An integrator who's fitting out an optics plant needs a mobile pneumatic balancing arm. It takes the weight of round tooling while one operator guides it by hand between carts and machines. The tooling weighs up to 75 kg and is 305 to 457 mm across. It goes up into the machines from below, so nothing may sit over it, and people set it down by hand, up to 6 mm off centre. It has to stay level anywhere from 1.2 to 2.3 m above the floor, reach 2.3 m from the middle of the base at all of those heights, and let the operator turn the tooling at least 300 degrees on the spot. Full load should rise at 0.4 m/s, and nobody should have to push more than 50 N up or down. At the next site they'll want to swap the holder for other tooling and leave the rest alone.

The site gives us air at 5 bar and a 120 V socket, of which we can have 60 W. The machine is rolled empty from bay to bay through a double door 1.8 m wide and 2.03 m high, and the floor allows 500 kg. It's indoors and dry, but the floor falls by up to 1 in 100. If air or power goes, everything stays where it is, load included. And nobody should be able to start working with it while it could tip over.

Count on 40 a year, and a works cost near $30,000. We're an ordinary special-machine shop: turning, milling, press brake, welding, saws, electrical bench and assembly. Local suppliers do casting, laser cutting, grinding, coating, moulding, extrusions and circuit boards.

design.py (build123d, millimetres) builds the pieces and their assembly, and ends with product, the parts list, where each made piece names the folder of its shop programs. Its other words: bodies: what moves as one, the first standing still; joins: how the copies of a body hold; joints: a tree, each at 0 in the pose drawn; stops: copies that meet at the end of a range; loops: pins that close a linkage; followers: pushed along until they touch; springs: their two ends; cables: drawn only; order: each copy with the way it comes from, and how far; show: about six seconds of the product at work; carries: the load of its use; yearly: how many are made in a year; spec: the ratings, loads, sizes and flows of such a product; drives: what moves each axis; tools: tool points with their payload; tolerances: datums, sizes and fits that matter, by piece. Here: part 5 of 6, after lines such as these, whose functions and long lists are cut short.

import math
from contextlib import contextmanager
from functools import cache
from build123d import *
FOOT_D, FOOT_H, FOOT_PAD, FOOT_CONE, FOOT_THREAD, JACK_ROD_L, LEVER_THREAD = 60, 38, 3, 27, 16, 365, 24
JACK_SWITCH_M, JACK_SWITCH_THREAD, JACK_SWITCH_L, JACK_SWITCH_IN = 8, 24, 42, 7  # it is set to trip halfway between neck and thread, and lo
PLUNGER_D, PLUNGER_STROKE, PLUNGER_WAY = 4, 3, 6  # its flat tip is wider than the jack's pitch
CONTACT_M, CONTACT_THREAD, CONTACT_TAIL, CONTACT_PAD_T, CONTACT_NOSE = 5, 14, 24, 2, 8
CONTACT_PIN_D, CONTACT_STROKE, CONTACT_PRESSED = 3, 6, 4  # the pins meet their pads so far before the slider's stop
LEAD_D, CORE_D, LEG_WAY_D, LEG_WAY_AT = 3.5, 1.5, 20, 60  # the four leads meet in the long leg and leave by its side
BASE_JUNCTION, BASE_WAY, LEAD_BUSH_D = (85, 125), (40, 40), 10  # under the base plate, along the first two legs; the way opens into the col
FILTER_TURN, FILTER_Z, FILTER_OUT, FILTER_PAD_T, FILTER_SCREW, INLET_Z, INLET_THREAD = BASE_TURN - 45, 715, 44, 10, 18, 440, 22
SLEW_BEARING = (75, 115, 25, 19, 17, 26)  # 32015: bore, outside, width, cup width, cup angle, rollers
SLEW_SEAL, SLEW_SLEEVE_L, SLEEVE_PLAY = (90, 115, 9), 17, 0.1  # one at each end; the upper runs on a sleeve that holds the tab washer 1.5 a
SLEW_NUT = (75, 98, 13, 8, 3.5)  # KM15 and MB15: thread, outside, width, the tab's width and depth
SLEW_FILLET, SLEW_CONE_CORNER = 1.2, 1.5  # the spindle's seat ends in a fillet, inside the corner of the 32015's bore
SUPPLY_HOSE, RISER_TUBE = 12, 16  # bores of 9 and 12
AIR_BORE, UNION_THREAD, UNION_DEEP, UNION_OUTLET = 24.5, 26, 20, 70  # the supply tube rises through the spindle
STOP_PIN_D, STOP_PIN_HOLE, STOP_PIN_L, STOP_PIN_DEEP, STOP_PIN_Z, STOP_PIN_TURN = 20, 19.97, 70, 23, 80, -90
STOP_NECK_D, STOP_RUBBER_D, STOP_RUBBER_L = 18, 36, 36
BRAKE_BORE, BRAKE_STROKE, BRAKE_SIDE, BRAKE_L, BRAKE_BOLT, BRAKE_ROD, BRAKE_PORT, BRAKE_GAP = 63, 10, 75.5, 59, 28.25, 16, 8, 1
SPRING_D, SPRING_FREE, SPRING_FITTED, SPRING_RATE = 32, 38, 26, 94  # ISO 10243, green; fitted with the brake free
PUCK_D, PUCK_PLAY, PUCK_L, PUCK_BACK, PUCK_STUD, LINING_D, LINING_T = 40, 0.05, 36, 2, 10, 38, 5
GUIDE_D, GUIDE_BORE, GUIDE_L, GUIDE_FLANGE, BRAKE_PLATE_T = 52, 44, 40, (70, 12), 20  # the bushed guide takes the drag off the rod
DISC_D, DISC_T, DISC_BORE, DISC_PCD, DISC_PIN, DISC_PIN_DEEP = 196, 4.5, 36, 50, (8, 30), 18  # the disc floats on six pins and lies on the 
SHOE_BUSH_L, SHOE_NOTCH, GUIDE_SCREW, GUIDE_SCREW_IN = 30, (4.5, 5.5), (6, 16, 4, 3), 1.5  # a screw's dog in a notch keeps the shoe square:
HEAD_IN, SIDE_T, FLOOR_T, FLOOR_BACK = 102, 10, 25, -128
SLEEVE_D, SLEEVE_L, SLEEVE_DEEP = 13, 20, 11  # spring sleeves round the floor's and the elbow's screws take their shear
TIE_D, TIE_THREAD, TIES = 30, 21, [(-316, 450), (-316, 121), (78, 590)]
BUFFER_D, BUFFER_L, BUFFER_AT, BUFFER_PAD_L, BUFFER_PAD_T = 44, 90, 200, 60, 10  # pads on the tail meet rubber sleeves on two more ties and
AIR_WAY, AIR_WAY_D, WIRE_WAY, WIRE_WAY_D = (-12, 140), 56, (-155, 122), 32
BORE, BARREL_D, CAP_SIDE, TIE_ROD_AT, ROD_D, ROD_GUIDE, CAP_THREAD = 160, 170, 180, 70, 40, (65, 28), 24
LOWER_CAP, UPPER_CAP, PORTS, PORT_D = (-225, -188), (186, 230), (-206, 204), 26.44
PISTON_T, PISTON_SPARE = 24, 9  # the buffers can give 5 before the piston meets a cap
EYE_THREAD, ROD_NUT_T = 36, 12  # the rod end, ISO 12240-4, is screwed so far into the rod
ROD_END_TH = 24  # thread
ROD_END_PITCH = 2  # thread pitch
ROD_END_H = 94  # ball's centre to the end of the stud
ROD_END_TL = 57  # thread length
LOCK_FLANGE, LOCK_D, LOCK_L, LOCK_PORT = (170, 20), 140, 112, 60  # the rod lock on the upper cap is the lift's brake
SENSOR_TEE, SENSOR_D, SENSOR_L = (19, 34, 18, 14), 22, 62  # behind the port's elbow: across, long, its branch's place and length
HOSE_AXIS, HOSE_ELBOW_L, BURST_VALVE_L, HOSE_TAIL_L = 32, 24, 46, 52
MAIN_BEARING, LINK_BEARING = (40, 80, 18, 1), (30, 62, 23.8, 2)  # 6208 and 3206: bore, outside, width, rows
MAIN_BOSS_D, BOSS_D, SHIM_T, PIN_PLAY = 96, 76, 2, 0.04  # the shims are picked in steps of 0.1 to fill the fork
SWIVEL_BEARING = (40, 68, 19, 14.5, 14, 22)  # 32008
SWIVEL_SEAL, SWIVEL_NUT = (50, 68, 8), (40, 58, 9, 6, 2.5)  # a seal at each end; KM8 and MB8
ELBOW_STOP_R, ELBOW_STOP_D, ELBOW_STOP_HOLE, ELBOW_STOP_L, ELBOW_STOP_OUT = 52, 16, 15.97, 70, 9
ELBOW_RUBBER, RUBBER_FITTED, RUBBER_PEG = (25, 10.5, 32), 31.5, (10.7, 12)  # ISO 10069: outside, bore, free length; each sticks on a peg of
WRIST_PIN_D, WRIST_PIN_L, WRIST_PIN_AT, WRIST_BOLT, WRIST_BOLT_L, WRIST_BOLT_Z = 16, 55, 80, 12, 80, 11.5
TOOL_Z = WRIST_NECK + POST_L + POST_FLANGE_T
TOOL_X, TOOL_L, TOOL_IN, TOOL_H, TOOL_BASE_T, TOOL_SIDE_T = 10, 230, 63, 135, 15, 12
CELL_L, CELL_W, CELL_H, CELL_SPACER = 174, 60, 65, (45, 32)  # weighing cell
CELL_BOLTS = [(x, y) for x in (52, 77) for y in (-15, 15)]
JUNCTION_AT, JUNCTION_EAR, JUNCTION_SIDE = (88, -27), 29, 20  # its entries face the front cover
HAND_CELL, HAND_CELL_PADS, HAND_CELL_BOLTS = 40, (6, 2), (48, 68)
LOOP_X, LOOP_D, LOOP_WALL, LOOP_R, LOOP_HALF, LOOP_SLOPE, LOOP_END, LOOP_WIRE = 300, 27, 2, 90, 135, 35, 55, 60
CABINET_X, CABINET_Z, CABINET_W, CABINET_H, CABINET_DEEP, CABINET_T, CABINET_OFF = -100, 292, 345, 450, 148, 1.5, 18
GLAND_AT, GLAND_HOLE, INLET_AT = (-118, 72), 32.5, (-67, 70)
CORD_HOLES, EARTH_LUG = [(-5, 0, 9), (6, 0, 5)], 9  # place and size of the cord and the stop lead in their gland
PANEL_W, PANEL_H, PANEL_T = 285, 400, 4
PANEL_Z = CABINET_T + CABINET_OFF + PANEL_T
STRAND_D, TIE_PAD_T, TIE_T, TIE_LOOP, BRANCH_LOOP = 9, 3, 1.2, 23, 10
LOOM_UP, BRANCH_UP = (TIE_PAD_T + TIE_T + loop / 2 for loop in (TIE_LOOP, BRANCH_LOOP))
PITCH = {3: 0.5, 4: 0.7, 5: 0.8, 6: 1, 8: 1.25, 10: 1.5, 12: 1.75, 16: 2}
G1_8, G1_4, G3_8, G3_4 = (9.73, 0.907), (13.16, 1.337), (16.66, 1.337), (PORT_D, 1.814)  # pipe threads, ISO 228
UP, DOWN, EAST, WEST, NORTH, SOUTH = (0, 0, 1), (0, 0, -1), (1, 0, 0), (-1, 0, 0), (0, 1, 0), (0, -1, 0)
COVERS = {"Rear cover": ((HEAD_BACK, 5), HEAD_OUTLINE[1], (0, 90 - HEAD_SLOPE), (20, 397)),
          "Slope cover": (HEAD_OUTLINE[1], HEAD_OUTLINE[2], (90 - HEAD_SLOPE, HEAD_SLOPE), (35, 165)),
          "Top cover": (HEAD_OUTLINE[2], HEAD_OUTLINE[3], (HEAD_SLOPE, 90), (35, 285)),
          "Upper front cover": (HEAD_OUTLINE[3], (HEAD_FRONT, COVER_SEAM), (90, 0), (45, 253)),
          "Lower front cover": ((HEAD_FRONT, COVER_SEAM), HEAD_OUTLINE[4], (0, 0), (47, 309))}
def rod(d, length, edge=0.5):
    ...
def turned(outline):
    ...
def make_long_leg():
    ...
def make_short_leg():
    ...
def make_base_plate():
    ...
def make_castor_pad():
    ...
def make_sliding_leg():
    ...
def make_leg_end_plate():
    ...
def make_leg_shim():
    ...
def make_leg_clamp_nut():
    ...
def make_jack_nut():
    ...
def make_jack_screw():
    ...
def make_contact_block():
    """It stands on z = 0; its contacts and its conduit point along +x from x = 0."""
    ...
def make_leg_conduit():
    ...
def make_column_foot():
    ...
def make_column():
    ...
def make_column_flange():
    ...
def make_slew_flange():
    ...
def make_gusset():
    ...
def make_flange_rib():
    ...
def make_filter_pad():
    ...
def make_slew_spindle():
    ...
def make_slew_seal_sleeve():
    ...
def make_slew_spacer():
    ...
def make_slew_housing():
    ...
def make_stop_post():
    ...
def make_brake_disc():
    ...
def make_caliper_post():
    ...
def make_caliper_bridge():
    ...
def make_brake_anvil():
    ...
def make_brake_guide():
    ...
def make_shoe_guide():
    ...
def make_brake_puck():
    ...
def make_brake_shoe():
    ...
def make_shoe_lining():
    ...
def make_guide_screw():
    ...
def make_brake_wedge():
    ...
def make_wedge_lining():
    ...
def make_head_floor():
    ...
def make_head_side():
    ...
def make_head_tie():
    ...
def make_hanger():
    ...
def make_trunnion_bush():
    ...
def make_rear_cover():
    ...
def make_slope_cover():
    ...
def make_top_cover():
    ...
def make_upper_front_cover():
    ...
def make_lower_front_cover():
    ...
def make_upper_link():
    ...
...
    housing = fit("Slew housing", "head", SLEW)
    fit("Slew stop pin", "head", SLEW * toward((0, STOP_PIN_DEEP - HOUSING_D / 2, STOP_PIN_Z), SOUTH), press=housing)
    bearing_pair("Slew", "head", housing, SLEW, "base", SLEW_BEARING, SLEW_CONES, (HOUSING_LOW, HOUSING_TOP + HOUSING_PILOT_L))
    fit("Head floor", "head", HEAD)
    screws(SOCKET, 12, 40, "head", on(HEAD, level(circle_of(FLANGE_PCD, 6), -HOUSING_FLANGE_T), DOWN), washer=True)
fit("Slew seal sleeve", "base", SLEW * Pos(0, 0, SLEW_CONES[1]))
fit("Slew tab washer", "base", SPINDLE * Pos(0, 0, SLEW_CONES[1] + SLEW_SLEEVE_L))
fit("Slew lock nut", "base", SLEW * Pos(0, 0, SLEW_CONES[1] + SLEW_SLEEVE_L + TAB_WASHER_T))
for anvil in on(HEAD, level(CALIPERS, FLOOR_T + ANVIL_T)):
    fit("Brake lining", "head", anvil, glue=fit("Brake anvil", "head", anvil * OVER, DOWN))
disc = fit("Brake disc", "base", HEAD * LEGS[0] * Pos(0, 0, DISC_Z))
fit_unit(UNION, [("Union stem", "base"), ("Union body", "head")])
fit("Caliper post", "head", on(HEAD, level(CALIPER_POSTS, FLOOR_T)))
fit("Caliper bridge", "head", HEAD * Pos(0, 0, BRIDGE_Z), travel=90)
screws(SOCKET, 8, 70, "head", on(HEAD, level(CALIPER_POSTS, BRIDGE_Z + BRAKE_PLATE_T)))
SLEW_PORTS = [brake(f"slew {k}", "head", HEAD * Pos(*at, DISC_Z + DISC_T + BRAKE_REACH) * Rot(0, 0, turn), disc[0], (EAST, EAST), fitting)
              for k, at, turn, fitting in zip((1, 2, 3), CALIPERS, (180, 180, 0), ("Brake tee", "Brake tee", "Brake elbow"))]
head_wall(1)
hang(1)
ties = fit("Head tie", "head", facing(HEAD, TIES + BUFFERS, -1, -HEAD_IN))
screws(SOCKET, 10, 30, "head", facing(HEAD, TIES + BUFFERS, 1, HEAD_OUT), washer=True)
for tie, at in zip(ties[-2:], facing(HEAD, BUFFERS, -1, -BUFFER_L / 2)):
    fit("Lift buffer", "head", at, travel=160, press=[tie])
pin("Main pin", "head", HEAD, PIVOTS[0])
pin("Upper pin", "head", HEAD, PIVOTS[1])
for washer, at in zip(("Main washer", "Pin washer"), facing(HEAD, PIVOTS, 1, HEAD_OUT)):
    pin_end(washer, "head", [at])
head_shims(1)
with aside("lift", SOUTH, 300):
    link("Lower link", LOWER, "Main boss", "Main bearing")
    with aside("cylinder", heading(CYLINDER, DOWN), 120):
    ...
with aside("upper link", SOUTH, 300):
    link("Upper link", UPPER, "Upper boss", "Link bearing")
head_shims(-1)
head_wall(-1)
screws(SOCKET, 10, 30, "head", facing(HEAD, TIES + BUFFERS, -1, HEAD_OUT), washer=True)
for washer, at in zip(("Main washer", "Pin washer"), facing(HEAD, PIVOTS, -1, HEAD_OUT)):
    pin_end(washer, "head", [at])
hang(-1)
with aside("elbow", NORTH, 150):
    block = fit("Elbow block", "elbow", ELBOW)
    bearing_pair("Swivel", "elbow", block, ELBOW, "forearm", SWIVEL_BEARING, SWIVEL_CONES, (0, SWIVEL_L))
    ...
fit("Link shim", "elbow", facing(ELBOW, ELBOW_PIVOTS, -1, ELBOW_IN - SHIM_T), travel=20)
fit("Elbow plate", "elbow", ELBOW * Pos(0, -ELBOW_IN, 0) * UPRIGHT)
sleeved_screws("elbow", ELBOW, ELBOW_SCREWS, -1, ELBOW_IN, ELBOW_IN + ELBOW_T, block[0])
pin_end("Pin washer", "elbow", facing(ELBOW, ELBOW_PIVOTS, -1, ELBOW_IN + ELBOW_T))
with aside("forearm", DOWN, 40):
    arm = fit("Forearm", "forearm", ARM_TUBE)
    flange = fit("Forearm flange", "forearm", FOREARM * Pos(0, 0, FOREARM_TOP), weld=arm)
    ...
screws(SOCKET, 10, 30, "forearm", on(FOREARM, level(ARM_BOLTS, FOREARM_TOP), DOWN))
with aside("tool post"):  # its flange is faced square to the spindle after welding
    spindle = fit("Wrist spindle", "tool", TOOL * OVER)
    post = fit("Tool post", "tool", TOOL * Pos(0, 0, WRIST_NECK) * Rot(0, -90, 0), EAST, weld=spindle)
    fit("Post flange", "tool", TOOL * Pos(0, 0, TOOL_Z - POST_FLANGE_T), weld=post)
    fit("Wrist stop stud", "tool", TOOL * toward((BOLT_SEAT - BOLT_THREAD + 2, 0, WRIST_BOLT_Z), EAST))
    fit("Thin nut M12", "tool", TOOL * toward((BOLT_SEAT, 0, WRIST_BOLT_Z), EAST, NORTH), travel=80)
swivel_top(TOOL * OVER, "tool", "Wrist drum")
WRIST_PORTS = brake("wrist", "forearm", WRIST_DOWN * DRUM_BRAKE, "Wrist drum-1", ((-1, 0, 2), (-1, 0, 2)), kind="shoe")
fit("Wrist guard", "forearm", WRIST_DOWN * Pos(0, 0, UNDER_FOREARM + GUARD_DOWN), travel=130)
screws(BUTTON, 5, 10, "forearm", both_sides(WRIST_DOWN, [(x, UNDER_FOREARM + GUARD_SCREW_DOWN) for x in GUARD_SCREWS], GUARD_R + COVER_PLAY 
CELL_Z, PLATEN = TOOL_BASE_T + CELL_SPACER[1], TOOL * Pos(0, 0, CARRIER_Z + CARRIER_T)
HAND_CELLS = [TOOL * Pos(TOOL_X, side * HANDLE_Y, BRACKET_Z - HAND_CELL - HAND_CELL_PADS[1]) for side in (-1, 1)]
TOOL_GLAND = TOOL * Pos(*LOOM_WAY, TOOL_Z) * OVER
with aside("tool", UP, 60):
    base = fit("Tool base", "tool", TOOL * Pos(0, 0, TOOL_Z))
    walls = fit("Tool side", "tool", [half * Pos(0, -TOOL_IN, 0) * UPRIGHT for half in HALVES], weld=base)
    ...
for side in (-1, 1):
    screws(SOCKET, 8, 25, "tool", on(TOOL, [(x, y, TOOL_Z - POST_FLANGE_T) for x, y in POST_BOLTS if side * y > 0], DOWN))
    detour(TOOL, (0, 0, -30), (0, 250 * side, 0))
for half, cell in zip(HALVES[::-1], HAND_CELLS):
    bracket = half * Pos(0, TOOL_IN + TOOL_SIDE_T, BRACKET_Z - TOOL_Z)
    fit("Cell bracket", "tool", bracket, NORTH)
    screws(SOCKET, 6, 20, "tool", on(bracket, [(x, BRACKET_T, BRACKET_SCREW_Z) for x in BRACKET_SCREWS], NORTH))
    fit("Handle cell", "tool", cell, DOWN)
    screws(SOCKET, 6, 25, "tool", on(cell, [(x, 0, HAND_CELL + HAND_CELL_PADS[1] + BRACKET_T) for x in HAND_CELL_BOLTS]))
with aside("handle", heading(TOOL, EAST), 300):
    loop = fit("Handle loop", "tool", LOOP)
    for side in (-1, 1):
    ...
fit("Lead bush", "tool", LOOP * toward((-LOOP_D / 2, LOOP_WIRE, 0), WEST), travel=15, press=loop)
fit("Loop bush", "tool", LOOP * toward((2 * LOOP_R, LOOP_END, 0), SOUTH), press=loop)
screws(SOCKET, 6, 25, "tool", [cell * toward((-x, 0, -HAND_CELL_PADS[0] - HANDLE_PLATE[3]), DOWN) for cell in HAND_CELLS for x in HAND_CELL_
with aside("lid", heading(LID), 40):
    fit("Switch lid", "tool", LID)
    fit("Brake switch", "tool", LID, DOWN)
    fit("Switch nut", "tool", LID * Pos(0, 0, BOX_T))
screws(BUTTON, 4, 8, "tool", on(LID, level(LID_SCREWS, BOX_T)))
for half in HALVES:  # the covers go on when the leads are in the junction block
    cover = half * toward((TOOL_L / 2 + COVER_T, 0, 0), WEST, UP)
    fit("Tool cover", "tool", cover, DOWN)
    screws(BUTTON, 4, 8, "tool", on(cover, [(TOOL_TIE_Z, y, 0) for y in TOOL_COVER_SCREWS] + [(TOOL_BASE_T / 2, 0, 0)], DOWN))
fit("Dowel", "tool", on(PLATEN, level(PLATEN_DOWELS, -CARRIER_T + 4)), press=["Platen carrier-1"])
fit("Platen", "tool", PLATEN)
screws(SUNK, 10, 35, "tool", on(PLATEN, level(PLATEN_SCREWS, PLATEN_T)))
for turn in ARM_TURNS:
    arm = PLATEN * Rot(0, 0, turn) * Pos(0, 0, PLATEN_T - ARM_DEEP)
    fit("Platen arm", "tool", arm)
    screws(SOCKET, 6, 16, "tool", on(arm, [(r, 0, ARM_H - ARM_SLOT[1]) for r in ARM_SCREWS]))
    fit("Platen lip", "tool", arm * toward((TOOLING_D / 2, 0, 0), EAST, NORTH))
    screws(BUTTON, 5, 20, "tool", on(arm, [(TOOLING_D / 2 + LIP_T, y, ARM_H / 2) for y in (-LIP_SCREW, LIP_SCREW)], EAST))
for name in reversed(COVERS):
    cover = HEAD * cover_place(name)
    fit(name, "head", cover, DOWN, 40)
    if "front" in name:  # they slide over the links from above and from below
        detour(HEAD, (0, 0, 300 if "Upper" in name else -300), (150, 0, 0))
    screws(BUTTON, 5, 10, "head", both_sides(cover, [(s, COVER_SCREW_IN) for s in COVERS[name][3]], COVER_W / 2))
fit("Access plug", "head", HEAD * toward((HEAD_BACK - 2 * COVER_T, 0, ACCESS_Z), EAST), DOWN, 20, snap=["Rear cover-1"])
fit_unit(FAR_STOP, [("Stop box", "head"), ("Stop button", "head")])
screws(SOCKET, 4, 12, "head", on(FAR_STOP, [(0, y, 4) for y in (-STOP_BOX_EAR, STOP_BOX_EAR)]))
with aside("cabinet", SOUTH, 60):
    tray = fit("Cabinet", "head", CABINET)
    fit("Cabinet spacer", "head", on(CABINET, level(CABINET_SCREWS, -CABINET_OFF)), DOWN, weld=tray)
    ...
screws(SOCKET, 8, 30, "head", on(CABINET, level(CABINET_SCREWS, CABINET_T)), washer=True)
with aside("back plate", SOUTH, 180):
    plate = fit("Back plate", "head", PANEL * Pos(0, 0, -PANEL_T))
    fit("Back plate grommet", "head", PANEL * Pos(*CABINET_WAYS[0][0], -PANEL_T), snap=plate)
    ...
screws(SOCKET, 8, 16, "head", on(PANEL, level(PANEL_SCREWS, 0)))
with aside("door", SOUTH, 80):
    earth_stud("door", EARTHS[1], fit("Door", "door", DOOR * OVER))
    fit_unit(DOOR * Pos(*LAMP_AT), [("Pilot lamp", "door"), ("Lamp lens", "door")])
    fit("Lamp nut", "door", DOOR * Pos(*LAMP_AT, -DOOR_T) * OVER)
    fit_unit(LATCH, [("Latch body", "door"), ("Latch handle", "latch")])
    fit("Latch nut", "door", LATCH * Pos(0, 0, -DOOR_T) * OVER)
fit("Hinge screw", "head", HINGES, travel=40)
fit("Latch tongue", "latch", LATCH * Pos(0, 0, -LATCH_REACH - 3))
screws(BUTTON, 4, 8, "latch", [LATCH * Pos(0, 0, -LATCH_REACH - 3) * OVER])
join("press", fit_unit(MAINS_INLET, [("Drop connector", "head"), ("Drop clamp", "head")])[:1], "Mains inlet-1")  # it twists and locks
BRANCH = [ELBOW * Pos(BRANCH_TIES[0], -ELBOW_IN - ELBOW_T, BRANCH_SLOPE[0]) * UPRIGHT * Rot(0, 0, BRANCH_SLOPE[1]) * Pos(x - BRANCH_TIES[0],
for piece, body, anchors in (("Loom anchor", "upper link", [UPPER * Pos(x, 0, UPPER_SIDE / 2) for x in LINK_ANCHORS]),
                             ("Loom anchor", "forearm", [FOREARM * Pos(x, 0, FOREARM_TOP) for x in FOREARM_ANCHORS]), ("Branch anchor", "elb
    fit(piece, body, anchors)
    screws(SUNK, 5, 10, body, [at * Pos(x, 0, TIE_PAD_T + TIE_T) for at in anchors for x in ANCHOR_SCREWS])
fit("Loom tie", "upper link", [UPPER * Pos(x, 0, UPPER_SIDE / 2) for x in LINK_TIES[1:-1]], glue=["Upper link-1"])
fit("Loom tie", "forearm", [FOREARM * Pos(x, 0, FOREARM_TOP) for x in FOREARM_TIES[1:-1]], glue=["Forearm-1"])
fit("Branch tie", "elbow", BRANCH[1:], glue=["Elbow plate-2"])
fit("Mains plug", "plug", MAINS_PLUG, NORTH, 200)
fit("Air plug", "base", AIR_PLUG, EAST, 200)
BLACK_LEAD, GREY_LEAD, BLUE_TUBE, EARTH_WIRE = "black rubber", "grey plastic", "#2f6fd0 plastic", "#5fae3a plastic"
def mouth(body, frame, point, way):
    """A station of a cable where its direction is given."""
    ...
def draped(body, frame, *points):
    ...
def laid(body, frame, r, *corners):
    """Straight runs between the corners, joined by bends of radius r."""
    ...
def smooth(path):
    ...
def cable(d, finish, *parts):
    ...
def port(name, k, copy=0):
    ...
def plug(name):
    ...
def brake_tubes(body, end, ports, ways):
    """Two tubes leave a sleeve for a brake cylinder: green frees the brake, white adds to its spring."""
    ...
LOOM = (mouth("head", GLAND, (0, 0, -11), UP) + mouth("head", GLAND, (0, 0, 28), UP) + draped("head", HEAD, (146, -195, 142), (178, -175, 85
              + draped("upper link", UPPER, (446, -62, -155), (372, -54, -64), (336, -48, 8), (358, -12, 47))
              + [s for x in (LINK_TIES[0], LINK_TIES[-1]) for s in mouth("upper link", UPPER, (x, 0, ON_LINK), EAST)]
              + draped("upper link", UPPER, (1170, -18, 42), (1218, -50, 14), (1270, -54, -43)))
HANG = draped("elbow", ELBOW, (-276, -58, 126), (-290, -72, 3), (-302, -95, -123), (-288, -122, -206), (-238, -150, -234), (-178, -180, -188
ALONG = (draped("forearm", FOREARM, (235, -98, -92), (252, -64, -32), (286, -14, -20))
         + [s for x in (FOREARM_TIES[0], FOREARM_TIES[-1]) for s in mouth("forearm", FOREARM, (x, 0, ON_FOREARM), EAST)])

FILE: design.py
TO_TOOL = (draped("forearm", WRIST, (-170, 10, -9), (-85, 28, -11), (-5, 66, -8))
           + draped("tool", TOOL, (50, 122, 18), (128, 104, 56), (160, 30, 78), (122, -52, 80), (30, -84, 74), (-56, -50, 58), (-62, 30, 58), (0, 88, 54)) + mouth("tool", TOOL, (62, 86, 46), (3, -2, 0)))


def strand(path, across, up):
    """One of the loom's four strands, beside its middle line."""
    out, side = [], Vector(NORTH)
    for body, p, way in smooth(path):
        side = Vector(heading(FOREARM, NORTH)) if body == "forearm" and abs(way.Z) < 0.05 else Vector(NORTH) if body == "upper link" and abs(way.Y) < 0.05 else side
        side = (side - way * way.dot(side)).normalized()
        out.append((body, p + (side * across + way.cross(side) * up) * STRAND_D / 2, way))
    return out


def to_gland(start, across, up, over):
    b, h = GLAND_AT[0] + up * STRAND_D / 2, GLAND_AT[1] - PANEL_Z - across * STRAND_D / 2
    return laid("head", PANEL, 3.1 * STRAND_D, start, (*start[:2], over), (130, b, over), (130, b, h), (CABINET_W / 2 - 12, b, h))


def through_gland(k, way):
    """A cable in its hole of the tool's gland, going up (1) or down (-1)."""
    return [s for z in (28, -11)[::way] for s in mouth("tool", TOOL_GLAND, (*TOOL_GLAND_HOLES[k][:2], z), (0, 0, -way))]


ELBOW_BRANCH = (strand(LOOM + draped("elbow", ELBOW, (-262, -62, 130), (-197, -72, 88)) + mouth("elbow", ELBOW, (-118, -82, 100), (3, 0, 1)), -1, 1)
                + [s for at in BRANCH for s in mouth("elbow", at, (0, 0, BRANCH_UP), EAST)] + mouth("elbow", BRANCH[1], (18, 2, BRANCH_UP), (4, 1, 0)))
WRIST_BRANCH = strand(LOOM + HANG + ALONG + draped("forearm", WRIST, (-222, -22, -8), (-170, -60, -48), (-172, -68, -104), (-192, -58, -150)) + mouth("forearm", WRIST, (-188, -26, -186), (2, 2, -1)), 1, 1)
SCREENED = [strand(LOOM + HANG + ALONG + TO_TOOL, across, -1) + through_gland(k, 1) + mouth("tool", TOOL, (JUNCTION_AT[0] + 16 + 10 * k, JUNCTION_AT[1] + 23, TOOL_Z + TOOL_BASE_T + 24), (0, -6, -1))
            for k, across in enumerate((1, -1))]
cable(STRAND_D, BLACK_LEAD, to_gland(plug("weighing cell"), 1, -1, 112), SCREENED[0])
cable(STRAND_D, BLACK_LEAD, to_gland(plug("handle"), -1, -1, 112), SCREENED[1])
cable(STRAND_D, BLACK_LEAD, to_gland(port("Brake valve", 1), -1, 1, 112), ELBOW_BRANCH)
cable(STRAND_D, BLACK_LEAD, to_gland(port("Brake valve", 2), 1, 1, 112), WRIST_BRANCH)
brake_tubes("elbow", ELBOW_BRANCH[-1:], ELBOW_PORTS, (draped("elbow", ELBOW, (28, -61, 164), (43, -24, 184)), draped("elbow", ELBOW, (28, -63, 171), (50, -28, 194), (87, -22, 190))))
brake_tubes("forearm", WRIST_BRANCH[-1:], WRIST_PORTS, (draped("forearm", WRIST, (-160, -20, -194), (-134, -18, -192)), []))

# In the tool: the three cells and the brake switch end at the junction block, clear of the weighing cell.
def entry(y, z, way):
    return mouth("tool", TOOL, (JUNCTION_AT[0] + JUNCTION_SIDE / 2, JUNCTION_AT[1] + y, TOOL_Z + TOOL_BASE_T + z), way)


for path, z, way in zip(SCREENED, (7, 14), ((-2, -2, -1), (-3, -1, 0))):  # the stripped cores, drawn as one
    cable(3, GREY_LEAD, path[-1:], entry(-3.5, z, way))
for side, cell, along in zip((-1, 1), HAND_CELLS, ([(102, -44, 52)], [(100, 34, 62), (104, 2, 48)])):
    cable(4, BLACK_LEAD, mouth("tool", cell, (CELL_L / 2, 0, HAND_CELL / 2), EAST),
          draped("tool", HOUSING, (108, side * 120, 100), (100, side * 88, 146), (96, side * 58, 146), (96, side * 42, 100), *along), entry(-10.5 if side < 0 else 3.5, 14, (-1, 0, -1)))
cable(4, BLACK_LEAD, mouth("tool", HOUSING, (-60, -CELL_W / 2, CELL_Z + 20), SOUTH), draped("tool", HOUSING, (-44, -48, CELL_Z + 16), (20, -50, CELL_Z + 4), (72, -54, CELL_Z + 6), (101, -50, 44)),
      entry(-17.5, 7, (-1, 0, -1)))
cable(4, BLACK_LEAD, entry(17.5, 7, (1, 1, 0)), mouth("tool", TOOL, (101, 9, TOOL_Z + 28), (-1, 4, 0)), through_gland(2, -1),
      draped("tool", TOOL, (112, 26, TOOL_Z - 46), (136, 32, TOOL_Z - 26), (200, 52, TOOL_Z + 20)), mouth("tool", LOOP, (-40, LOOP_WIRE, 0), EAST),
      laid("tool", LOOP, 13, (-LOOP_D / 2, LOOP_WIRE, 0), (1, LOOP_WIRE, 0), (1, LOOP_HALF, 0)),
      [s for turn in (135, 90, 45, 0) for s in mouth("tool", LOOP * Pos(LOOP_R, LOOP_HALF, 0) * Rot(0, 0, turn), (LOOP_R, 0, 0), SOUTH)],
      mouth("tool", LOOP, (2 * LOOP_R, LOOP_END + 10, 0), SOUTH), mouth("tool", LID, (9, 0, -28), (-3, 0, 1)))


def copies(piece, shape):
    return [at * shape for at in PLACES[piece]]


if __name__ == "__main__":
    assembly = Compound(children=[
        *copies("Long leg", make_long_leg()),  # Long leg
        *copies("Short leg", make_short_leg()),  # Short leg
        *copies("Base plate", make_base_plate()),  # Base plate
        *copies("Castor pad", make_castor_pad()),  # Castor pad
        *copies("Leg shim", make_leg_shim()),  # Leg shim
        *copies("Leg grommet", push_in_grommet(LEG_WAY_D)),  # Leg grommet
        *copies("Castor plate", make_castor_plate()),  # Castor plate
        *copies("Castor fork", make_castor_fork()),  # Castor fork
        *copies("Castor wheel", make_castor_wheel()),  # Castor wheel
        *copies("Castor tyre", make_castor_tyre()),  # Castor tyre
        *copies("Button screw M10x30", button_screw(10, 30)),  # Button screw M10x30
        *copies("Lock nut M10", lock_nut(10)),  # Lock nut M10
        *copies("Sliding leg", make_sliding_leg()),  # Sliding leg
        *copies("Leg end plate", make_leg_end_plate()),  # Leg end plate
        *copies("Jack nut", make_jack_nut()),  # Jack nut
        *copies("Jack switch", make_jack_switch()),  # Jack switch
        *copies("Jack plunger", make_jack_plunger()),  # Jack plunger
        *copies("Thin nut M8", nut(8, *THIN_NUTS[8])),  # Thin nut M8
        *copies("Contact block", make_contact_block()),  # Contact block
        *copies("Leg conduit", make_leg_conduit()),  # Leg conduit
        *copies("Contact barrel", make_contact_barrel()),  # Contact barrel
        *copies("Contact pin", make_contact_pin()),  # Contact pin
        *copies("Contact pad", make_contact_pad()),  # Contact pad
        *copies("Countersunk screw M4x20", countersunk_screw(4, 20)),  # Countersunk screw M4x20
        *copies("Countersunk screw M4x12", countersunk_screw(4, 12)),  # Countersunk screw M4x12
        *copies("Leg clamp nut", make_leg_clamp_nut()),  # Leg clamp nut
        *copies("Washer M10", ring(*WASHERS[10])),  # Washer M10
        *copies("Socket screw M10x20", socket_screw(10, 20)),  # Socket screw M10x20
        *copies("Jack screw", make_jack_screw()),  # Jack screw
        *copies("Thin nut M16", nut(16, *THIN_NUTS[16])),  # Thin nut M16
        *copies("Jack foot", make_jack_foot()),  # Jack foot
        *copies("Foot ball", make_foot_ball()),  # Foot ball
        *copies("Foot pad", make_foot_pad()),  # Foot pad
        *copies("Jack lever", make_jack_lever()),  # Jack lever
        *copies("Column foot", make_column_foot()),  # Column foot
        *copies("Column", make_column()),  # Column
        *copies("Column flange", make_column_flange()),  # Column flange
        *copies("Gusset", make_gusset()),  # Gusset
        *copies("Flange rib", make_flange_rib()),  # Flange rib
        *copies("Filter pad", make_filter_pad()),  # Filter pad
        *copies("Washer M12", ring(*WASHERS[12])),  # Washer M12
        *copies("Hex bolt M12x35", hex_bolt(12, 35)),  # Hex bolt M12x35
        *copies("Socket screw M10x35", socket_screw(10, 35)),  # Socket screw M10x35
        *copies("Column inlet elbow", push_elbow(INLET_THREAD, 20, SUPPLY_HOSE, bulkhead=True)),  # Column inlet elbow
        *copies("Filter bracket", make_filter_bracket()),  # Filter bracket
        *copies("Socket screw M6x10", socket_screw(6, 10)),  # Socket screw M6x10
        *copies("Filter regulator", make_filter_regulator()),  # Filter regulator
        *copies("Filter knob", make_filter_knob()),  # Filter knob
        *copies("Filter nut", nut(36, 42, 7)),  # Filter nut
        *copies("Ball valve", make_ball_valve()),  # Ball valve
        *copies("Valve lever", make_valve_lever()),  # Valve lever
        *copies("Filter elbow", push_elbow(G3_8[0], 8, SUPPLY_HOSE)),  # Filter elbow
        *copies("Slew spindle", make_slew_spindle()),  # Slew spindle
        *copies("Slew flange", make_slew_flange()),  # Slew flange
        *copies("Stop post", make_stop_post()),  # Stop post
        *copies("Disc pin", dowel(*DISC_PIN)),  # Disc pin
        *copies("Socket screw M12x60", socket_screw(12, 60)),  # Socket screw M12x60
        *copies("Nut M12", nut(12)),  # Nut M12
        *copies("Stop rubber", ring(0.97 * STOP_NECK_D, STOP_RUBBER_D, STOP_RUBBER_L)),  # Stop rubber
        *copies("Slew housing", make_slew_housing()),  # Slew housing
        *copies("Slew spacer", make_slew_spacer()),  # Slew spacer
        *copies("Slew cup", taper_cup(SLEW_BEARING)),  # Slew cup
        *copies("Slew cone", taper_cone(SLEW_BEARING, SLEW_CONE_CORNER)),  # Slew cone
        *copies("Slew seal", shaft_seal(SLEW_SEAL)),  # Slew seal
        *copies("Slew stop pin", dowel(STOP_PIN_D, STOP_PIN_L)),  # Slew stop pin
        *copies("Head floor", make_head_floor()),  # Head floor
        *copies("Socket screw M12x40", socket_screw(12, 40)),  # Socket screw M12x40
        *copies("Slew seal sleeve", make_slew_seal_sleeve()),  # Slew seal sleeve
        *copies("Slew tab washer", tab_washer(SLEW_NUT)),  # Slew tab washer
        *copies("Slew lock nut", bearing_nut(SLEW_NUT)),  # Slew lock nut
        *copies("Brake anvil", make_brake_anvil()),  # Brake anvil
        *copies("Brake puck", make_brake_puck()),  # Brake puck
        *copies("Brake lining", turned(rod(LINING_D, LINING_T))),  # Brake lining
        *copies("Brake disc", make_brake_disc()),  # Brake disc
        *copies("Union stem", make_union_stem()),  # Union stem
        *copies("Union body", make_union_body()),  # Union body
        *copies("Caliper post", make_caliper_post()),  # Caliper post
        *copies("Caliper bridge", make_caliper_bridge()),  # Caliper bridge
        *copies("Socket screw M8x70", socket_screw(8, 70)),  # Socket screw M8x70
        *copies("Brake cylinder", make_brake_cylinder()),  # Brake cylinder
        *copies("Brake rod", make_brake_rod()),  # Brake rod
        *copies("Brake spring", ring(BRAKE_ROD + 0.5, SPRING_D - 0.5, SPRING_FITTED)),  # Brake spring
        *copies("Brake guide", make_brake_guide()),  # Brake guide
        *copies("Guide bush", ring(PUCK_D, GUIDE_BORE + 0.04, GUIDE_L)),  # Guide bush
        *copies("Brake tee", push_elbow(9.73, 6, 4, tee=True)),  # Brake tee
        *copies("Brake elbow", push_elbow(9.73, 6, 4)),  # Brake elbow
        *copies("Socket screw M6x90", socket_screw(6, 90)),  # Socket screw M6x90
        *copies("Head side", make_head_side()),  # Head side
        *copies("Head air grommet", grommet(AIR_WAY_D, SIDE_T)),  # Head air grommet
        *copies("Head wire grommet", grommet(WIRE_WAY_D, SIDE_T)),  # Head wire grommet
        *copies("Shear sleeve", make_shear_sleeve()),  # Shear sleeve
        *copies("Socket screw M10x40", socket_screw(10, 40)),  # Socket screw M10x40
        *copies("Hanger", make_hanger()),  # Hanger
        *copies("Trunnion bush", make_trunnion_bush()),  # Trunnion bush
        *copies("Socket screw M10x30", socket_screw(10, 30)),  # Socket screw M10x30
        *copies("Head tie", make_head_tie()),  # Head tie
        *copies("Lift buffer", ring(0.97 * TIE_D, BUFFER_D, BUFFER_L)),  # Lift buffer
        *copies("Main pin", make_main_pin()),  # Main pin
        *copies("Upper pin", make_upper_pin()),  # Upper pin
        *copies("Main washer", make_main_washer()),  # Main washer
        *copies("Pin washer", make_pin_washer()),  # Pin washer
        *copies("Main shim", ring(MAIN_BEARING[0] + 0.1, 50, SHIM_T)),  # Main shim
        *copies("Link shim", ring(LINK_BEARING[0] + 0.1, 42, SHIM_T)),  # Link shim
        *copies("Lower link", make_lower_link()),  # Lower link
        *copies("Main boss", make_main_boss()),  # Main boss
        *copies("Elbow boss", make_elbow_boss()),  # Elbow boss
        *copies("Tail cheek", make_tail_cheek()),  # Tail cheek
        *copies("Buffer pad", make_buffer_pad()),  # Buffer pad
        *copies("Main spacer", make_main_spacer()),  # Main spacer
        *copies("Main bearing outer", ball_outer(MAIN_BEARING)),  # Main bearing outer
        *copies("Main bearing inner", ball_inner(MAIN_BEARING)),  # Main bearing inner
        *copies("Elbow spacer", make_elbow_spacer()),  # Elbow spacer
        *copies("Link bearing outer", ball_outer(LINK_BEARING)),  # Link bearing outer

        *copies("Link bearing inner", ball_inner(LINK_BEARING)),  # Link bearing inner
        *copies("Lift cylinder", make_lift_cylinder()),  # Lift cylinder
        *copies("Cylinder trunnion", make_cylinder_trunnion()),  # Cylinder trunnion
        *copies("Piston rod", make_piston_rod()),  # Piston rod
        *copies("Rod lock", make_rod_lock()),  # Rod lock
        *copies("Socket screw M16x40", socket_screw(16, 40)),  # Socket screw M16x40
        *copies("Rod nut", nut(ROD_END_TH, 36, ROD_NUT_T)),  # Rod nut
        *copies("Rod end body", make_rod_end_body()),  # Rod end body
        *copies("Rod end ball", make_rod_end_ball()),  # Rod end ball
        *copies("Hose elbow", make_hose_elbow()),  # Hose elbow
        *copies("Burst valve", make_burst_valve()),  # Burst valve
        *copies("Hose tail", make_hose_tail()),  # Hose tail
        *copies("Bleed valve", make_bleed_valve()),  # Bleed valve
        *copies("Sensor tee", make_sensor_tee()),  # Sensor tee
        *copies("Pressure sensor", make_pressure_sensor()),  # Pressure sensor
        *copies("Silencer", make_silencer()),  # Silencer
        *copies("Tail pin", make_tail_pin()),  # Tail pin
        *copies("Upper link", make_upper_link()),  # Upper link
        *copies("Upper boss", make_upper_boss()),  # Upper boss
        *copies("Upper spacer", make_upper_spacer()),  # Upper spacer
        *copies("Elbow block", make_elbow_block()),  # Elbow block
        *copies("Swivel spacer", make_swivel_spacer()),  # Swivel spacer
        *copies("Swivel cup", taper_cup(SWIVEL_BEARING)),  # Swivel cup
        *copies("Swivel cone", taper_cone(SWIVEL_BEARING)),  # Swivel cone
        *copies("Swivel seal", shaft_seal(SWIVEL_SEAL)),  # Swivel seal
        *copies("Stop slider", make_stop_slider()),  # Stop slider
        *copies("Elbow stop pin", dowel(ELBOW_STOP_D, ELBOW_STOP_L)),  # Elbow stop pin
        *copies("Elbow stop rubber", ring(ELBOW_RUBBER[1], ELBOW_RUBBER[0], RUBBER_FITTED)),  # Elbow stop rubber
        *copies("Elbow spindle", make_elbow_spindle()),  # Elbow spindle
        *copies("Elbow seal sleeve", make_elbow_seal_sleeve()),  # Elbow seal sleeve
        *copies("Spindle flange", make_spindle_flange()),  # Spindle flange
        *copies("Elbow lug", make_elbow_lug()),  # Elbow lug
        *copies("Countersunk screw M8x25", countersunk_screw(8, 25)),  # Countersunk screw M8x25
        *copies("Swivel seal sleeve", make_swivel_seal_sleeve()),  # Swivel seal sleeve
        *copies("Swivel tab washer", tab_washer(SWIVEL_NUT)),  # Swivel tab washer
        *copies("Swivel lock nut", bearing_nut(SWIVEL_NUT)),  # Swivel lock nut
        *copies("Key", make_key()),  # Key
        *copies("Elbow drum", make_elbow_drum()),  # Elbow drum
        *copies("Elbow brake plate", make_elbow_brake_plate()),  # Elbow brake plate
        *copies("Brake wedge", make_brake_wedge()),  # Brake wedge
        *copies("Wedge lining", make_wedge_lining()),  # Wedge lining
        *copies("Brake hood", make_brake_hood()),  # Brake hood
        *copies("Hood cheek", make_hood_cheek()),  # Hood cheek
        *copies("Button screw M4x8", button_screw(4, 8)),  # Button screw M4x8
        *copies("Elbow plate", make_elbow_plate()),  # Elbow plate
        *copies("Elbow pin", make_elbow_pin()),  # Elbow pin
        *copies("Forearm", make_forearm()),  # Forearm
        *copies("Forearm flange", make_forearm_flange()),  # Forearm flange
        *copies("Forearm rib", make_forearm_rib()),  # Forearm rib
        *copies("Wrist boss", make_wrist_boss()),  # Wrist boss
        *copies("Wrist stop pin", make_wrist_stop_pin()),  # Wrist stop pin
        *copies("Wrist brake plate", make_wrist_brake_plate()),  # Wrist brake plate
        *copies("Guard bar", make_guard_bar()),  # Guard bar
        *copies("Tube plug", make_tube_plug()),  # Tube plug
        *copies("Wrist spindle", make_wrist_spindle()),  # Wrist spindle
        *copies("Tool post", make_tool_post()),  # Tool post
        *copies("Post flange", make_post_flange()),  # Post flange
        *copies("Wrist stop stud", turned(rod(WRIST_BOLT, WRIST_BOLT_L, 1))),  # Wrist stop stud
        *copies("Thin nut M12", nut(12, *THIN_NUTS[12])),  # Thin nut M12
        *copies("Wrist drum", make_wrist_drum()),  # Wrist drum
        *copies("Brake shoe", make_brake_shoe()),  # Brake shoe
        *copies("Shoe lining", make_shoe_lining()),  # Shoe lining
        *copies("Shoe guide", make_shoe_guide()),  # Shoe guide
        *copies("Shoe bush", ring(PUCK_D, GUIDE_BORE + 0.04, SHOE_BUSH_L)),  # Shoe bush
        *copies("Guide screw", make_guide_screw()),  # Guide screw
        *copies("Wrist guard", make_wrist_guard()),  # Wrist guard
        *copies("Button screw M5x10", button_screw(5, 10)),  # Button screw M5x10
        *copies("Tool base", make_tool_base()),  # Tool base
        *copies("Tool side", make_tool_side()),  # Tool side
        *copies("Tool tie", make_tool_tie()),  # Tool tie
        *copies("Tool gland", gland(TOOL_GLAND_HOLES)),  # Tool gland
        *copies("Junction block", make_junction_block()),  # Junction block
        *copies("Socket screw M4x12", socket_screw(4, 12)),  # Socket screw M4x12
        *copies("Cell spacer", make_cell_spacer()),  # Cell spacer
        *copies("Weighing cell", make_weighing_cell()),  # Weighing cell
        *copies("Countersunk screw M8x60", countersunk_screw(8, 60)),  # Countersunk screw M8x60
        *copies("Thin nut M6", nut(6, *THIN_NUTS[6])),  # Thin nut M6
        *copies("Hex bolt M6x16", hex_bolt(6, 16)),  # Hex bolt M6x16
        *copies("Platen carrier", make_platen_carrier()),  # Platen carrier
        *copies("Countersunk screw M8x65", countersunk_screw(8, 65)),  # Countersunk screw M8x65
        *copies("Tool cover", make_tool_cover()),  # Tool cover
        *copies("Socket screw M8x25", socket_screw(8, 25)),  # Socket screw M8x25
        *copies("Cell bracket", make_cell_bracket()),  # Cell bracket
        *copies("Socket screw M6x20", socket_screw(6, 20)),  # Socket screw M6x20
        *copies("Handle cell", make_handle_cell()),  # Handle cell
        *copies("Socket screw M6x25", socket_screw(6, 25)),  # Socket screw M6x25
        *copies("Handle loop", make_handle_loop()),  # Handle loop
        *copies("Handle bar", make_handle_bar()),  # Handle bar
        *copies("Handle plate", make_handle_plate()),  # Handle plate
        *copies("Switch box end", make_switch_box_end()),  # Switch box end
        *copies("Switch box", make_switch_box()),  # Switch box
        *copies("Lead bush", push_in_grommet(LEAD_BUSH_D)),  # Lead bush
        *copies("Loop bush", make_loop_bush()),  # Loop bush
        *copies("Switch lid", make_switch_lid()),  # Switch lid
        *copies("Brake switch", make_brake_switch()),  # Brake switch
        *copies("Switch nut", nut(12, 15, 2.5)),  # Switch nut
        *copies("Dowel", dowel(8, 32)),  # Dowel
        *copies("Platen", make_platen()),  # Platen
        *copies("Countersunk screw M10x35", countersunk_screw(10, 35)),  # Countersunk screw M10x35
        *copies("Platen arm", make_platen_arm()),  # Platen arm
        *copies("Socket screw M6x16", socket_screw(6, 16)),  # Socket screw M6x16
        *copies("Platen lip", make_platen_lip()),  # Platen lip
        *copies("Button screw M5x20", button_screw(5, 20)),  # Button screw M5x20
        *copies("Lower front cover", make_lower_front_cover()),  # Lower front cover
        *copies("Upper front cover", make_upper_front_cover()),  # Upper front cover
        *copies("Top cover", make_top_cover()),  # Top cover
        *copies("Slope cover", make_slope_cover()),  # Slope cover
        *copies("Rear cover", make_rear_cover()),  # Rear cover
        *copies("Access plug", make_access_plug()),  # Access plug
        *copies("Stop box", make_stop_box()),  # Stop box
        *copies("Stop button", make_stop_button()),  # Stop button
        *copies("Cabinet spacer", make_cabinet_spacer()),  # Cabinet spacer
        *copies("Cabinet", make_cabinet()),  # Cabinet
        *copies("Plate boss", make_plate_boss()),  # Plate boss
        *copies("Earth stud", make_earth_stud()),  # Earth stud
        *copies("Earth lock washer", ring(4.3, 8, 0.5)),  # Earth lock washer
        *copies("Earth lug", make_earth_lug()),  # Earth lug
        *copies("Nut M4", nut(4)),  # Nut M4
        *copies("Hinge boss", make_hinge_boss()),  # Hinge boss
        *copies("Cabinet rim", make_cabinet_rim()),  # Cabinet rim
        *copies("Door stop", make_door_stop()),  # Door stop
        *copies("Air way grommet", grommet(AIR_WAY_D, CABINET_T)),  # Air way grommet
        *copies("Cord gland", gland(CORD_HOLES)),  # Cord gland
        *copies("Gland nut", nut(32, 41, 6)),  # Gland nut
        *copies("Loom gland", gland([(0, 0, 22)])),  # Loom gland
        *copies("Mains inlet", make_mains_inlet()),  # Mains inlet
        *copies("Inlet nut", nut(40, 50, 6)),  # Inlet nut
        *copies("Washer M8", ring(*WASHERS[8])),  # Washer M8
        *copies("Socket screw M8x30", socket_screw(8, 30)),  # Socket screw M8x30
        *copies("Back plate", make_back_plate()),  # Back plate
        *copies("Back plate grommet", grommet(AIR_WAY_D, PANEL_T)),  # Back plate grommet
        *copies("Mounting rail", make_rail()),  # Mounting rail
        *copies("Mains selector", rail_module("Mains selector")),  # Mains selector
        *copies("Breaker", rail_module("Breaker")),  # Breaker
        *copies("Power supply", rail_module("Power supply")),  # Power supply
        *copies("Stop relay", rail_module("Stop relay")),  # Stop relay
        *copies("Terminal row", rail_module("Terminal row")),  # Terminal row
        *copies("Button screw M4x6", button_screw(4, 6)),  # Button screw M4x6
        *copies("Pressure controller", air_unit("Pressure controller")),  # Pressure controller
        *copies("Socket screw M4x8", socket_screw(4, 8)),  # Socket screw M4x8
        *copies("Brake valve", air_unit("Brake valve")),  # Brake valve
        *copies("Balance regulator", air_unit("Balance regulator")),  # Balance regulator
        *copies("Booster", air_unit("Booster")),  # Booster
        *copies("Blocking valve", air_unit("Blocking valve")),  # Blocking valve
        *copies("Pressure switch", air_unit("Pressure switch")),  # Pressure switch
        *copies("Air manifold", air_unit("Air manifold")),  # Air manifold
        *copies("Board post", make_board_post()),  # Board post
        *copies("Controller board", make_controller_board()),  # Controller board
        *copies("Socket screw M3x6", socket_screw(3, 6)),  # Socket screw M3x6
        *copies("Socket screw M8x16", socket_screw(8, 16)),  # Socket screw M8x16
        *copies("Door", make_door()),  # Door
        *copies("Pilot lamp", make_pilot_lamp()),  # Pilot lamp
        *copies("Lamp lens", make_lamp_lens()),  # Lamp lens
        *copies("Lamp nut", nut(22, 27, 5)),  # Lamp nut
        *copies("Latch body", make_latch_body()),  # Latch body
        *copies("Latch handle", make_latch_handle()),  # Latch handle
        *copies("Latch nut", nut(16, 19, 3)),  # Latch nut
        *copies("Hinge screw", make_hinge_screw()),  # Hinge screw
        *copies("Latch tongue", make_latch_tongue()),  # Latch tongue
        *copies("Drop connector", make_drop_connector()),  # Drop connector
        *copies("Drop clamp", make_drop_clamp()),  # Drop clamp
        *copies("Loom anchor", cable_tie(TIE_LOOP, 8, screwed=True)),  # Loom anchor
        *copies("Branch anchor", cable_tie(BRANCH_LOOP, 4.5, screwed=True)),  # Branch anchor
        *copies("Countersunk screw M5x10", countersunk_screw(5, 10)),  # Countersunk screw M5x10
        *copies("Loom tie", cable_tie(TIE_LOOP, 8)),  # Loom tie
        *copies("Branch tie", cable_tie(BRANCH_LOOP, 4.5)),  # Branch tie
        *copies("Mains plug", make_mains_plug()),  # Mains plug
        *copies("Air plug", make_air_plug()),  # Air plug
    ])

YELLOW, BLACK, ZINC, BRIGHT = "#f4b400 paint", "#1c1d22 paint", "zinc steel", "aluminium"
S355, S235, DC01, CRMO, ALU = "structural steel S355", "mild steel S235", "steel DC01", "alloy steel 42CrMo4", "aluminium 6061-T6"
MADE = {  # material and finish: pieces
    (S355, BLACK): ["Long leg", "Short leg", "Sliding leg"],
    (S235, BLACK): ["Base plate", "Castor pad", "Leg end plate", "Jack nut"],
    (DC01, BLACK): ["Leg shim"],
    (S235, YELLOW): ["Column foot", "Column", "Column flange", "Gusset", "Flange rib", "Filter pad", "Head floor", "Head side", "Hanger", "Spindle flange", "Forearm flange", "Forearm rib", "Wrist stop pin",
                     "Wrist brake plate", "Guard bar", "Tool post", "Post flange", "Handle loop", "Handle bar", "Switch box end", "Door stop", "Hinge boss", "Cabinet spacer", "Plate boss", "Buffer pad"],
    (S355, YELLOW): ["Slew flange", "Slew housing", "Lower link", "Upper link", "Main boss", "Upper boss", "Elbow boss", "Tail cheek", "Elbow plate", "Forearm", "Wrist boss", "Stop post", "Elbow lug", "Wrist spindle", "Handle plate"],
    (CRMO, "steel"): ["Slew spindle", "Elbow spindle"],
    ("hardened shaft steel", "ground steel"): list(PINS),
    (DC01, YELLOW): [*COVERS, "Brake hood", "Hood cheek", "Wrist guard", "Switch box", "Cabinet", "Cabinet rim", "Door"],
    (DC01, ZINC): ["Tool cover"],
    (S235, ZINC): ["Leg clamp nut", "Back plate", "Caliper post", "Brake anvil", "Main spacer", "Upper spacer", "Elbow spacer", "Main washer", "Pin washer", "Elbow brake plate", "Tool base", "Tool side", "Tool tie"],
    ("steel C45", "steel"): ["Brake disc", "Elbow drum", "Wrist drum", "Slew seal sleeve", "Swivel seal sleeve", "Slew spacer", "Swivel spacer", "Elbow seal sleeve", "Stop slider"],
    ("steel C45", ZINC): ["Head tie", "Brake puck", "Brake wedge", "Brake shoe"],
    ("phosphor bronze", "bronze"): ["Trunnion bush"],
    (ALU, BRIGHT): ["Caliper bridge", "Brake guide", "Shoe guide", "Elbow block", "Cell spacer", "Platen carrier", "Platen", "Platen arm", "Platen lip", "Cell bracket", "Switch lid"],
    ("FR4", "green"): ["Controller board"],
    ("steel C45", "blackened steel"): ["Jack screw"],
    ("acetal (POM)", "white plastic"): ["Contact block"],
    ("aluminium 6063-T6", BRIGHT): ["Leg conduit"],
}


def thread(male, d, pitch, start, end):
    """A thread between two points, or between two heights on the z axis."""
    ends = [list(p) if isinstance(p, tuple) else [0, 0, p] for p in (start, end)]
    return {"male": male, "d": d, "pitch": pitch, "from": ends[0], "to": ends[1]}


def bought(name, material, finish, grams, *threads):
    return {"bought": name, "material": material, "finish": finish, "grams": grams, **({"threads": list(threads)} if threads else {})}


def panel_nut(d, pitch, high, finish=ZINC, grams=8):
    return bought(f"panel nut M{d}x{pitch}", "steel", finish, grams, thread(False, d, pitch, 0, high))


def hard_dowel(d, length):
    return bought(f"hardened dowel pin ISO 8734 {d} x {length}", BEARING_STEEL, GROUND, round(0.0061 * d * d * length))


def cell_threads(bolts, m, height, pads):
    return [thread(False, m, PITCH[m], (side * x, y, z), (side * x, y, z - side * 20)) for side, z in ((-1, -pads[0]), (1, height + pads[1])) for x, y in bolts]


CASTOR = "heavy swivel castor 125 x 50, polyurethane on iron, 300 kg"
ROD_END_UNIT = "rod end M24 x 2, male, right-hand, bore 25, 68 kN"
FOOT_UNIT = f"swivel levelling foot {FOOT_D}, ball socket M16, bonded rubber pad, 1000 kg"
LIFT_UNIT = f"low-friction air cylinder {BORE} x {UPPER_CAP[0] - LOWER_CAP[1] - PISTON_T}, tie rods, centre trunnion, inside thread M24x2, 9400 N pull at 5 bar"
BRAKE_UNIT, UNION_UNIT = f"compact air cylinder {BRAKE_BORE} x {BRAKE_STROKE}, long rod with M10 stud, 1460 N pull at 5 bar", "rotary union M26x1.5, bore 12, 16 mm push-in at both ends, 10 bar, with a slip ring of two ways, 24 V 2 A"
FILTER_UNIT, VALVE_UNIT = "filter regulator G3/8, 40 um, with gauge, 2000 L/min, 30 kPa droop at 600", "venting 3/2 mini ball valve G3/8 with elbow, bore 10, 12 mm tube"
LAMP_UNIT, LATCH_UNIT, STOP_UNIT = "pilot lamp 22 mm, LED 24 V 0.5 W, green", "flush quarter-turn cabinet latch", "emergency stop box with fixing ears, 40 mm head, 2 NC, 24 V 3 A"
JACK_SWITCH_UNIT = f"precision plunger switch M{JACK_SWITCH_M}, sealed, 1 NC, trips at 0.7 of {PLUNGER_STROKE} mm, 3 N, 24 V 0.5 A"
CONTACT_UNIT = f"sprung contact M{CONTACT_M} with solder tail, gold plated, stroke {CONTACT_STROKE}, 3 N, 24 V 5 A"
DROP_UNIT, BEARING_STEEL, GROUND = "locking cord connector 125 V 15 A", "bearing steel 100Cr6", "ground steel"
CONTACT_STUD = thread(True, CONTACT_M, PITCH[CONTACT_M], 0, -CONTACT_THREAD)
BOUGHT = {
    "Castor plate": bought(CASTOR, "steel", "#4d1a22 paint", 850), "Castor fork": bought(CASTOR, "steel", "#4d1a22 paint", 900),
    "Castor wheel": bought(CASTOR, "cast iron", BLACK, 1200), "Castor tyre": bought(CASTOR, "polyurethane", "#245238 plastic", 250),
    "Jack switch": bought(JACK_SWITCH_UNIT, "stainless steel", "stainless steel", 14, thread(True, JACK_SWITCH_M, PITCH[JACK_SWITCH_M], 0, -JACK_SWITCH_THREAD)),
    "Jack plunger": bought(JACK_SWITCH_UNIT, "stainless steel", "stainless steel", 1.5),
    "Contact barrel": bought(CONTACT_UNIT, "brass", "gold", 6, CONTACT_STUD), "Contact pin": bought(CONTACT_UNIT, "brass", "gold", 1),
    "Contact pad": bought(f"flat contact stud M{CONTACT_M} with solder tail, gold plated, 24 V 5 A", "brass", "gold", 4, CONTACT_STUD),
    "Leg grommet": bought(f"push-in rubber grommet {LEG_WAY_D}", "rubber", "black rubber", 3),
    "Jack lever": bought("ball-ended tension lever M16, 105 long", "steel", "chrome", 270, thread(False, 16, 2, 0, LEVER_THREAD + 2)),
    "Jack foot": bought(FOOT_UNIT, "stainless steel", "stainless steel", 260), "Foot pad": bought(FOOT_UNIT, "rubber", "black rubber", 10),
    "Foot ball": bought(FOOT_UNIT, "stainless steel", "stainless steel", 70, thread(False, 16, 2, FOOT_H, FOOT_H - FOOT_THREAD - 1)),
    "Column inlet elbow": bought("push-in bulkhead elbow M22x1.5, 12 mm tube outside and 16 inside", "brass", "nickel", 70, thread(True, INLET_THREAD, 1.5, 0, -20)),
    "Filter bracket": bought("filter regulator bracket", "steel", BLACK, 70),
    "Filter regulator": bought(FILTER_UNIT, "aluminium", "#c8cad4 paint", 420, thread(True, 36, 1.5, 0, 10), *[thread(False, *G3_8, (0, s * 26.5, -32), (0, s * 14.5, -32)) for s in (-1, 1)]),
    "Filter knob": bought(FILTER_UNIT, "POM", "black plastic", 25), "Filter nut": panel_nut(36, 1.5, 7, "black plastic", 15),
    "Ball valve": bought(VALVE_UNIT, "brass", "brass", 160, thread(True, *G3_8, 0, -10)), "Valve lever": bought(VALVE_UNIT, "PA6", "#e0604a plastic", 6),
    "Filter elbow": bought("push-in elbow G3/8, 12 mm tube", "PBT", "#c8cad4 plastic", 32, thread(True, *G3_8, 0, -8)),
    "Air plug": bought("high-flow quick-coupling plug DN 7.8, hose 12 x 9", "steel", ZINC, 25),
    "Stop rubber": bought("polyurethane spring sleeve 17 x 36 x 36, 90 Shore A", "rubber", "black rubber", 35), "Lift buffer": bought("polyurethane buffer sleeve 29 x 44 x 90, 90 Shore A", "rubber", "black rubber", 88),
    "Elbow stop rubber": bought("polyurethane die spring ISO 10069, 25 x 10.5 x 32, 90 Shore A, 3300 N at 9.6 mm", "rubber", "black rubber", 15), "Dowel": {"bought": "ISO2338 8x32"},
    "Slew stop pin": hard_dowel(STOP_PIN_D, STOP_PIN_L), "Elbow stop pin": hard_dowel(ELBOW_STOP_D, ELBOW_STOP_L), "Disc pin": hard_dowel(*DISC_PIN),
    "Countersunk screw M8x25": {"bought": "ISO10642 M8x25", "finish": "blackened steel"},  # class 10.9
    "Wrist stop stud": bought(f"threaded stud DIN 976 M{WRIST_BOLT} x {WRIST_BOLT_L}, class 10.9", CRMO, ZINC, 58, thread(True, WRIST_BOLT, PITCH[WRIST_BOLT], 0, WRIST_BOLT_L)),
    "Shear sleeve": bought(f"slotted spring pin ISO 13337 {SLEEVE_D} x {SLEEVE_L}, light duty, 66 kN", "spring steel", "blackened steel", 7),
    "Earth stud": bought("weld stud M4 x 10, ISO 13918 PT, steel 4.8, copper plated", S235, "copper plated steel", 1, thread(True, 4, PITCH[4], 2, 10)),
    "Head air grommet": bought("rubber grommet 56 for 10 mm wall", "rubber", "black rubber", 12), "Head wire grommet": bought("rubber grommet 32 for 10 mm wall", "rubber", "black rubber", 6),
    "Tool gland": bought("cable gland M32x1.5 with strain relief, three-hole insert", "PA6", "black plastic", 38, thread(True, LOOM_WAY_D, 1.5, 0, -11)),
    "Slew cup": bought("taper roller bearing 32015, 75 x 115 x 25", BEARING_STEEL, GROUND, 290), "Slew cone": bought("taper roller bearing 32015, 75 x 115 x 25", BEARING_STEEL, GROUND, 600),
    "Swivel cup": bought("taper roller bearing 32008, 40 x 68 x 19", BEARING_STEEL, GROUND, 89), "Swivel cone": bought("taper roller bearing 32008, 40 x 68 x 19", BEARING_STEEL, GROUND, 181),
    "Main bearing outer": bought("ball bearing 6208-2RS, 40 x 80 x 18", BEARING_STEEL, GROUND, 180), "Main bearing inner": bought("ball bearing 6208-2RS, 40 x 80 x 18", BEARING_STEEL, GROUND, 190),
    "Link bearing outer": bought("double-row ball bearing 3206-2RS, 30 x 62 x 23.8", BEARING_STEEL, GROUND, 140), "Link bearing inner": bought("double-row ball bearing 3206-2RS, 30 x 62 x 23.8", BEARING_STEEL, GROUND, 150),
    "Slew seal": bought("rotary shaft seal 90 x 115 x 9, nbr", "rubber", "black rubber", 70), "Swivel seal": bought("rotary shaft seal 50 x 68 x 8, nbr", "rubber", "black rubber", 30),
    "Slew lock nut": bought("bearing lock nut KM15, M75x2", "steel", "steel", 285, thread(False, 75, 2, 0, SLEW_NUT[2])), "Slew tab washer": bought("tab washer MB15", "steel", "steel", 35),
    "Swivel lock nut": bought("bearing lock nut KM8, M40x1.5", "steel", "steel", 85, thread(False, 40, 1.5, 0, SWIVEL_NUT[2])), "Swivel tab washer": bought("tab washer MB8", "steel", "steel", 12),
    "Main shim": bought("shim ring DIN 988 40 x 50 x 2", "steel", "steel", 11), "Link shim": bought("shim ring DIN 988 30 x 42 x 2", "steel", "steel", 11),
    "Key": bought("parallel key DIN6885 A 8 x 7 x 22", "steel C45", "steel", 9), "Tube plug": bought("ribbed tube plug 60 x 60 x 3-5", "LDPE", "#f4b400 plastic", 18),
    "Union stem": bought(UNION_UNIT, "stainless steel", "stainless steel", 190, thread(True, UNION_THREAD, 1.5, 0, -16)), "Union body": bought(UNION_UNIT, "aluminium", BRIGHT, 200),
    "Brake cylinder": bought(BRAKE_UNIT, "aluminium", BRIGHT, 620, *[thread(False, *G1_8, (0, BRAKE_SIDE / 2, z), (0, BRAKE_SIDE / 2 - 7.5, z)) for z in (BRAKE_PORT, BRAKE_L - BRAKE_PORT)]),
    "Brake rod": bought(BRAKE_UNIT, "stainless steel", "stainless steel", 190, thread(True, 10, 1.5, -SPRING_FITTED, -SPRING_FITTED - PUCK_STUD)),
    "Brake spring": bought(f"die spring ISO 10243 green, hole {SPRING_D}, free length {SPRING_FREE}, {SPRING_RATE} N/mm", "spring steel", "#2f8f5b paint", 65),
    "Guide bush": bought("PTFE-lined wrapped bush ISO 3547, 40 x 44 x 40", "steel", "tin", 80),
    "Brake lining": bought("moulded friction pad 38 x 5, 0.4 on steel, for bonding", "friction compound", "#4a3626 plastic", 11),
    "Wedge lining": bought("flexible moulded friction sheet 3 mm, 0.4 on steel, for bonding, cut 13 x 80 to the cone", "friction compound", "#4a3626 plastic", 6),
    "Shoe lining": bought("flexible moulded friction pad 38 x 5, 0.4 on steel, for bonding to a radius", "friction compound", "#4a3626 plastic", 11),
    "Shoe bush": bought("PTFE-lined wrapped bush ISO 3547, 40 x 44 x 30", "steel", "tin", 60),
    "Guide screw": bought("set screw with dog point ISO 4028 M6 x 16", "steel", "blackened steel", 2.5, thread(True, GUIDE_SCREW[0], PITCH[GUIDE_SCREW[0]], 0, GUIDE_SCREW[3] - GUIDE_SCREW[1])),
    "Brake elbow": bought("push-in elbow G1/8, 4 mm tube", "PBT", "black plastic", 11, thread(True, *G1_8, 0, -6)),
    "Brake tee": bought("push-in tee G1/8, 4 mm tube", "PBT", "black plastic", 13, thread(True, *G1_8, 0, -6)),
    "Lift cylinder": bought(LIFT_UNIT, "aluminium", "#b4b6bc paint", 11500, *[thread(False, *G3_4, (-CAP_SIDE / 2, 0, z), (18 - CAP_SIDE / 2, 0, z)) for z in PORTS],
                            *[thread(False, 16, 2, (x, y, UPPER_CAP[1]), (x, y, UPPER_CAP[1] - CAP_THREAD)) for x, y in TIE_RODS]),
    "Cylinder trunnion": bought(LIFT_UNIT, "ductile iron", BLACK, 7500),
    "Piston rod": bought(LIFT_UNIT, "steel C45", "chrome", 6100, thread(False, ROD_END_TH, ROD_END_PITCH, ROD_TIP, ROD_TIP - EYE_THREAD - 4)),
    "Rod lock": bought(f"rod lock for bore {BORE}, rod {ROD_D}: set by springs, freed by 4 bar or its release screw, holds 9000 N both ways", "aluminium", "black anodised aluminium", 7200,
                       thread(False, *G1_8, (0, -LOCK_D / 2, LOCK_PORT), (0, 7.5 - LOCK_D / 2, LOCK_PORT))),
    "Rod nut": bought("thin nut M24x2", "steel", ZINC, 60, thread(False, ROD_END_TH, ROD_END_PITCH, 0, ROD_NUT_T)),
    "Rod end body": bought(ROD_END_UNIT, "steel", ZINC, 480.7, thread(True, ROD_END_TH, ROD_END_PITCH, -ROD_END_H, ROD_END_TL - ROD_END_H)),
    "Rod end ball": bought(ROD_END_UNIT, BEARING_STEEL, "chrome", 169.3),
    "Hose elbow": bought("elbow G3/4, male and female, with a G1/4 side port", "steel", ZINC, 290, thread(True, *G3_4, 0, -15),
                         thread(False, *G3_4, (HOSE_ELBOW_L, 0, HOSE_AXIS), (HOSE_ELBOW_L - 15, 0, HOSE_AXIS)), thread(False, *G1_4, (-3, -16, HOSE_AXIS), (-3, -6, HOSE_AXIS))),
    "Burst valve": bought("hose burst valve G3/4, shuts at 800 L/min", "aluminium", BRIGHT, 90, thread(True, *G3_4, 0, -14), thread(False, *G3_4, BURST_VALVE_L, BURST_VALVE_L - 15)),
    "Hose tail": bought("hose tail G3/4 with crimp sleeve, 20 mm hose", "steel", ZINC, 130, thread(True, *G3_4, 0, -14)),
    "Bleed valve": bought("needle bleed valve G1/4 with knurled knob", "brass", "brass", 45, thread(True, *G1_4, 0, -9)),
    "Sensor tee": bought("street tee G1/4, male run", "brass", "nickel", 70, thread(True, *G1_4, 0, -9), thread(False, *G1_4, SENSOR_TEE[1], SENSOR_TEE[1] - 10),
                         thread(False, *G1_4, (SENSOR_TEE[3], 0, SENSOR_TEE[2]), (SENSOR_TEE[3] - 10, 0, SENSOR_TEE[2]))),
    "Pressure sensor": bought("pressure transmitter G1/4, 0 to 0.6 MPa, 0.5%, two-wire 4 to 20 mA, 24 V 0.5 W, with M12 plug", "stainless steel", "stainless steel", 75, thread(True, *G1_4, 0, -9)),
    "Access plug": bought("rubber blanking grommet 50 for 1.5 mm sheet", "rubber", "black rubber", 9),
    "Silencer": bought("sintered silencer G3/4", "brass", "brass", 60, thread(True, *G3_4, 0, -14)),
    "Weighing cell": bought("single-point load cell 300 kg, 2 mV/V, 350 ohm", "aluminium", "#cfc6b6 paint", 1600, *cell_threads(CELL_BOLTS, 8, CELL_H, (0, 0))),
    "Handle cell": bought("single-point load cell 100 kg, 2 mV/V, 350 ohm", "aluminium", "#cfc6b6 paint", 680, *cell_threads([(x, 0) for x in HAND_CELL_BOLTS], 6, HAND_CELL, HAND_CELL_PADS)),
    "Junction block": bought("push-in terminal block, 12 poles, side entry", "PA6", "grey plastic", 35),
    "Brake switch": bought("toggle switch M12, on-off, 24 V 2 A", "steel", "chrome", 22, thread(True, 12, 0.75, 0, 11)), "Switch nut": panel_nut(12, 0.75, 2.5, "chrome", 2),
    "Stop box": bought(STOP_UNIT, "PC", "yellow plastic", 130), "Stop button": bought(STOP_UNIT, "PC", "red plastic", 40),
    "Air way grommet": bought("rubber grommet 56", "rubber", "black rubber", 8), "Back plate grommet": bought("rubber grommet 56 for 3 mm plate", "rubber", "black rubber", 9),
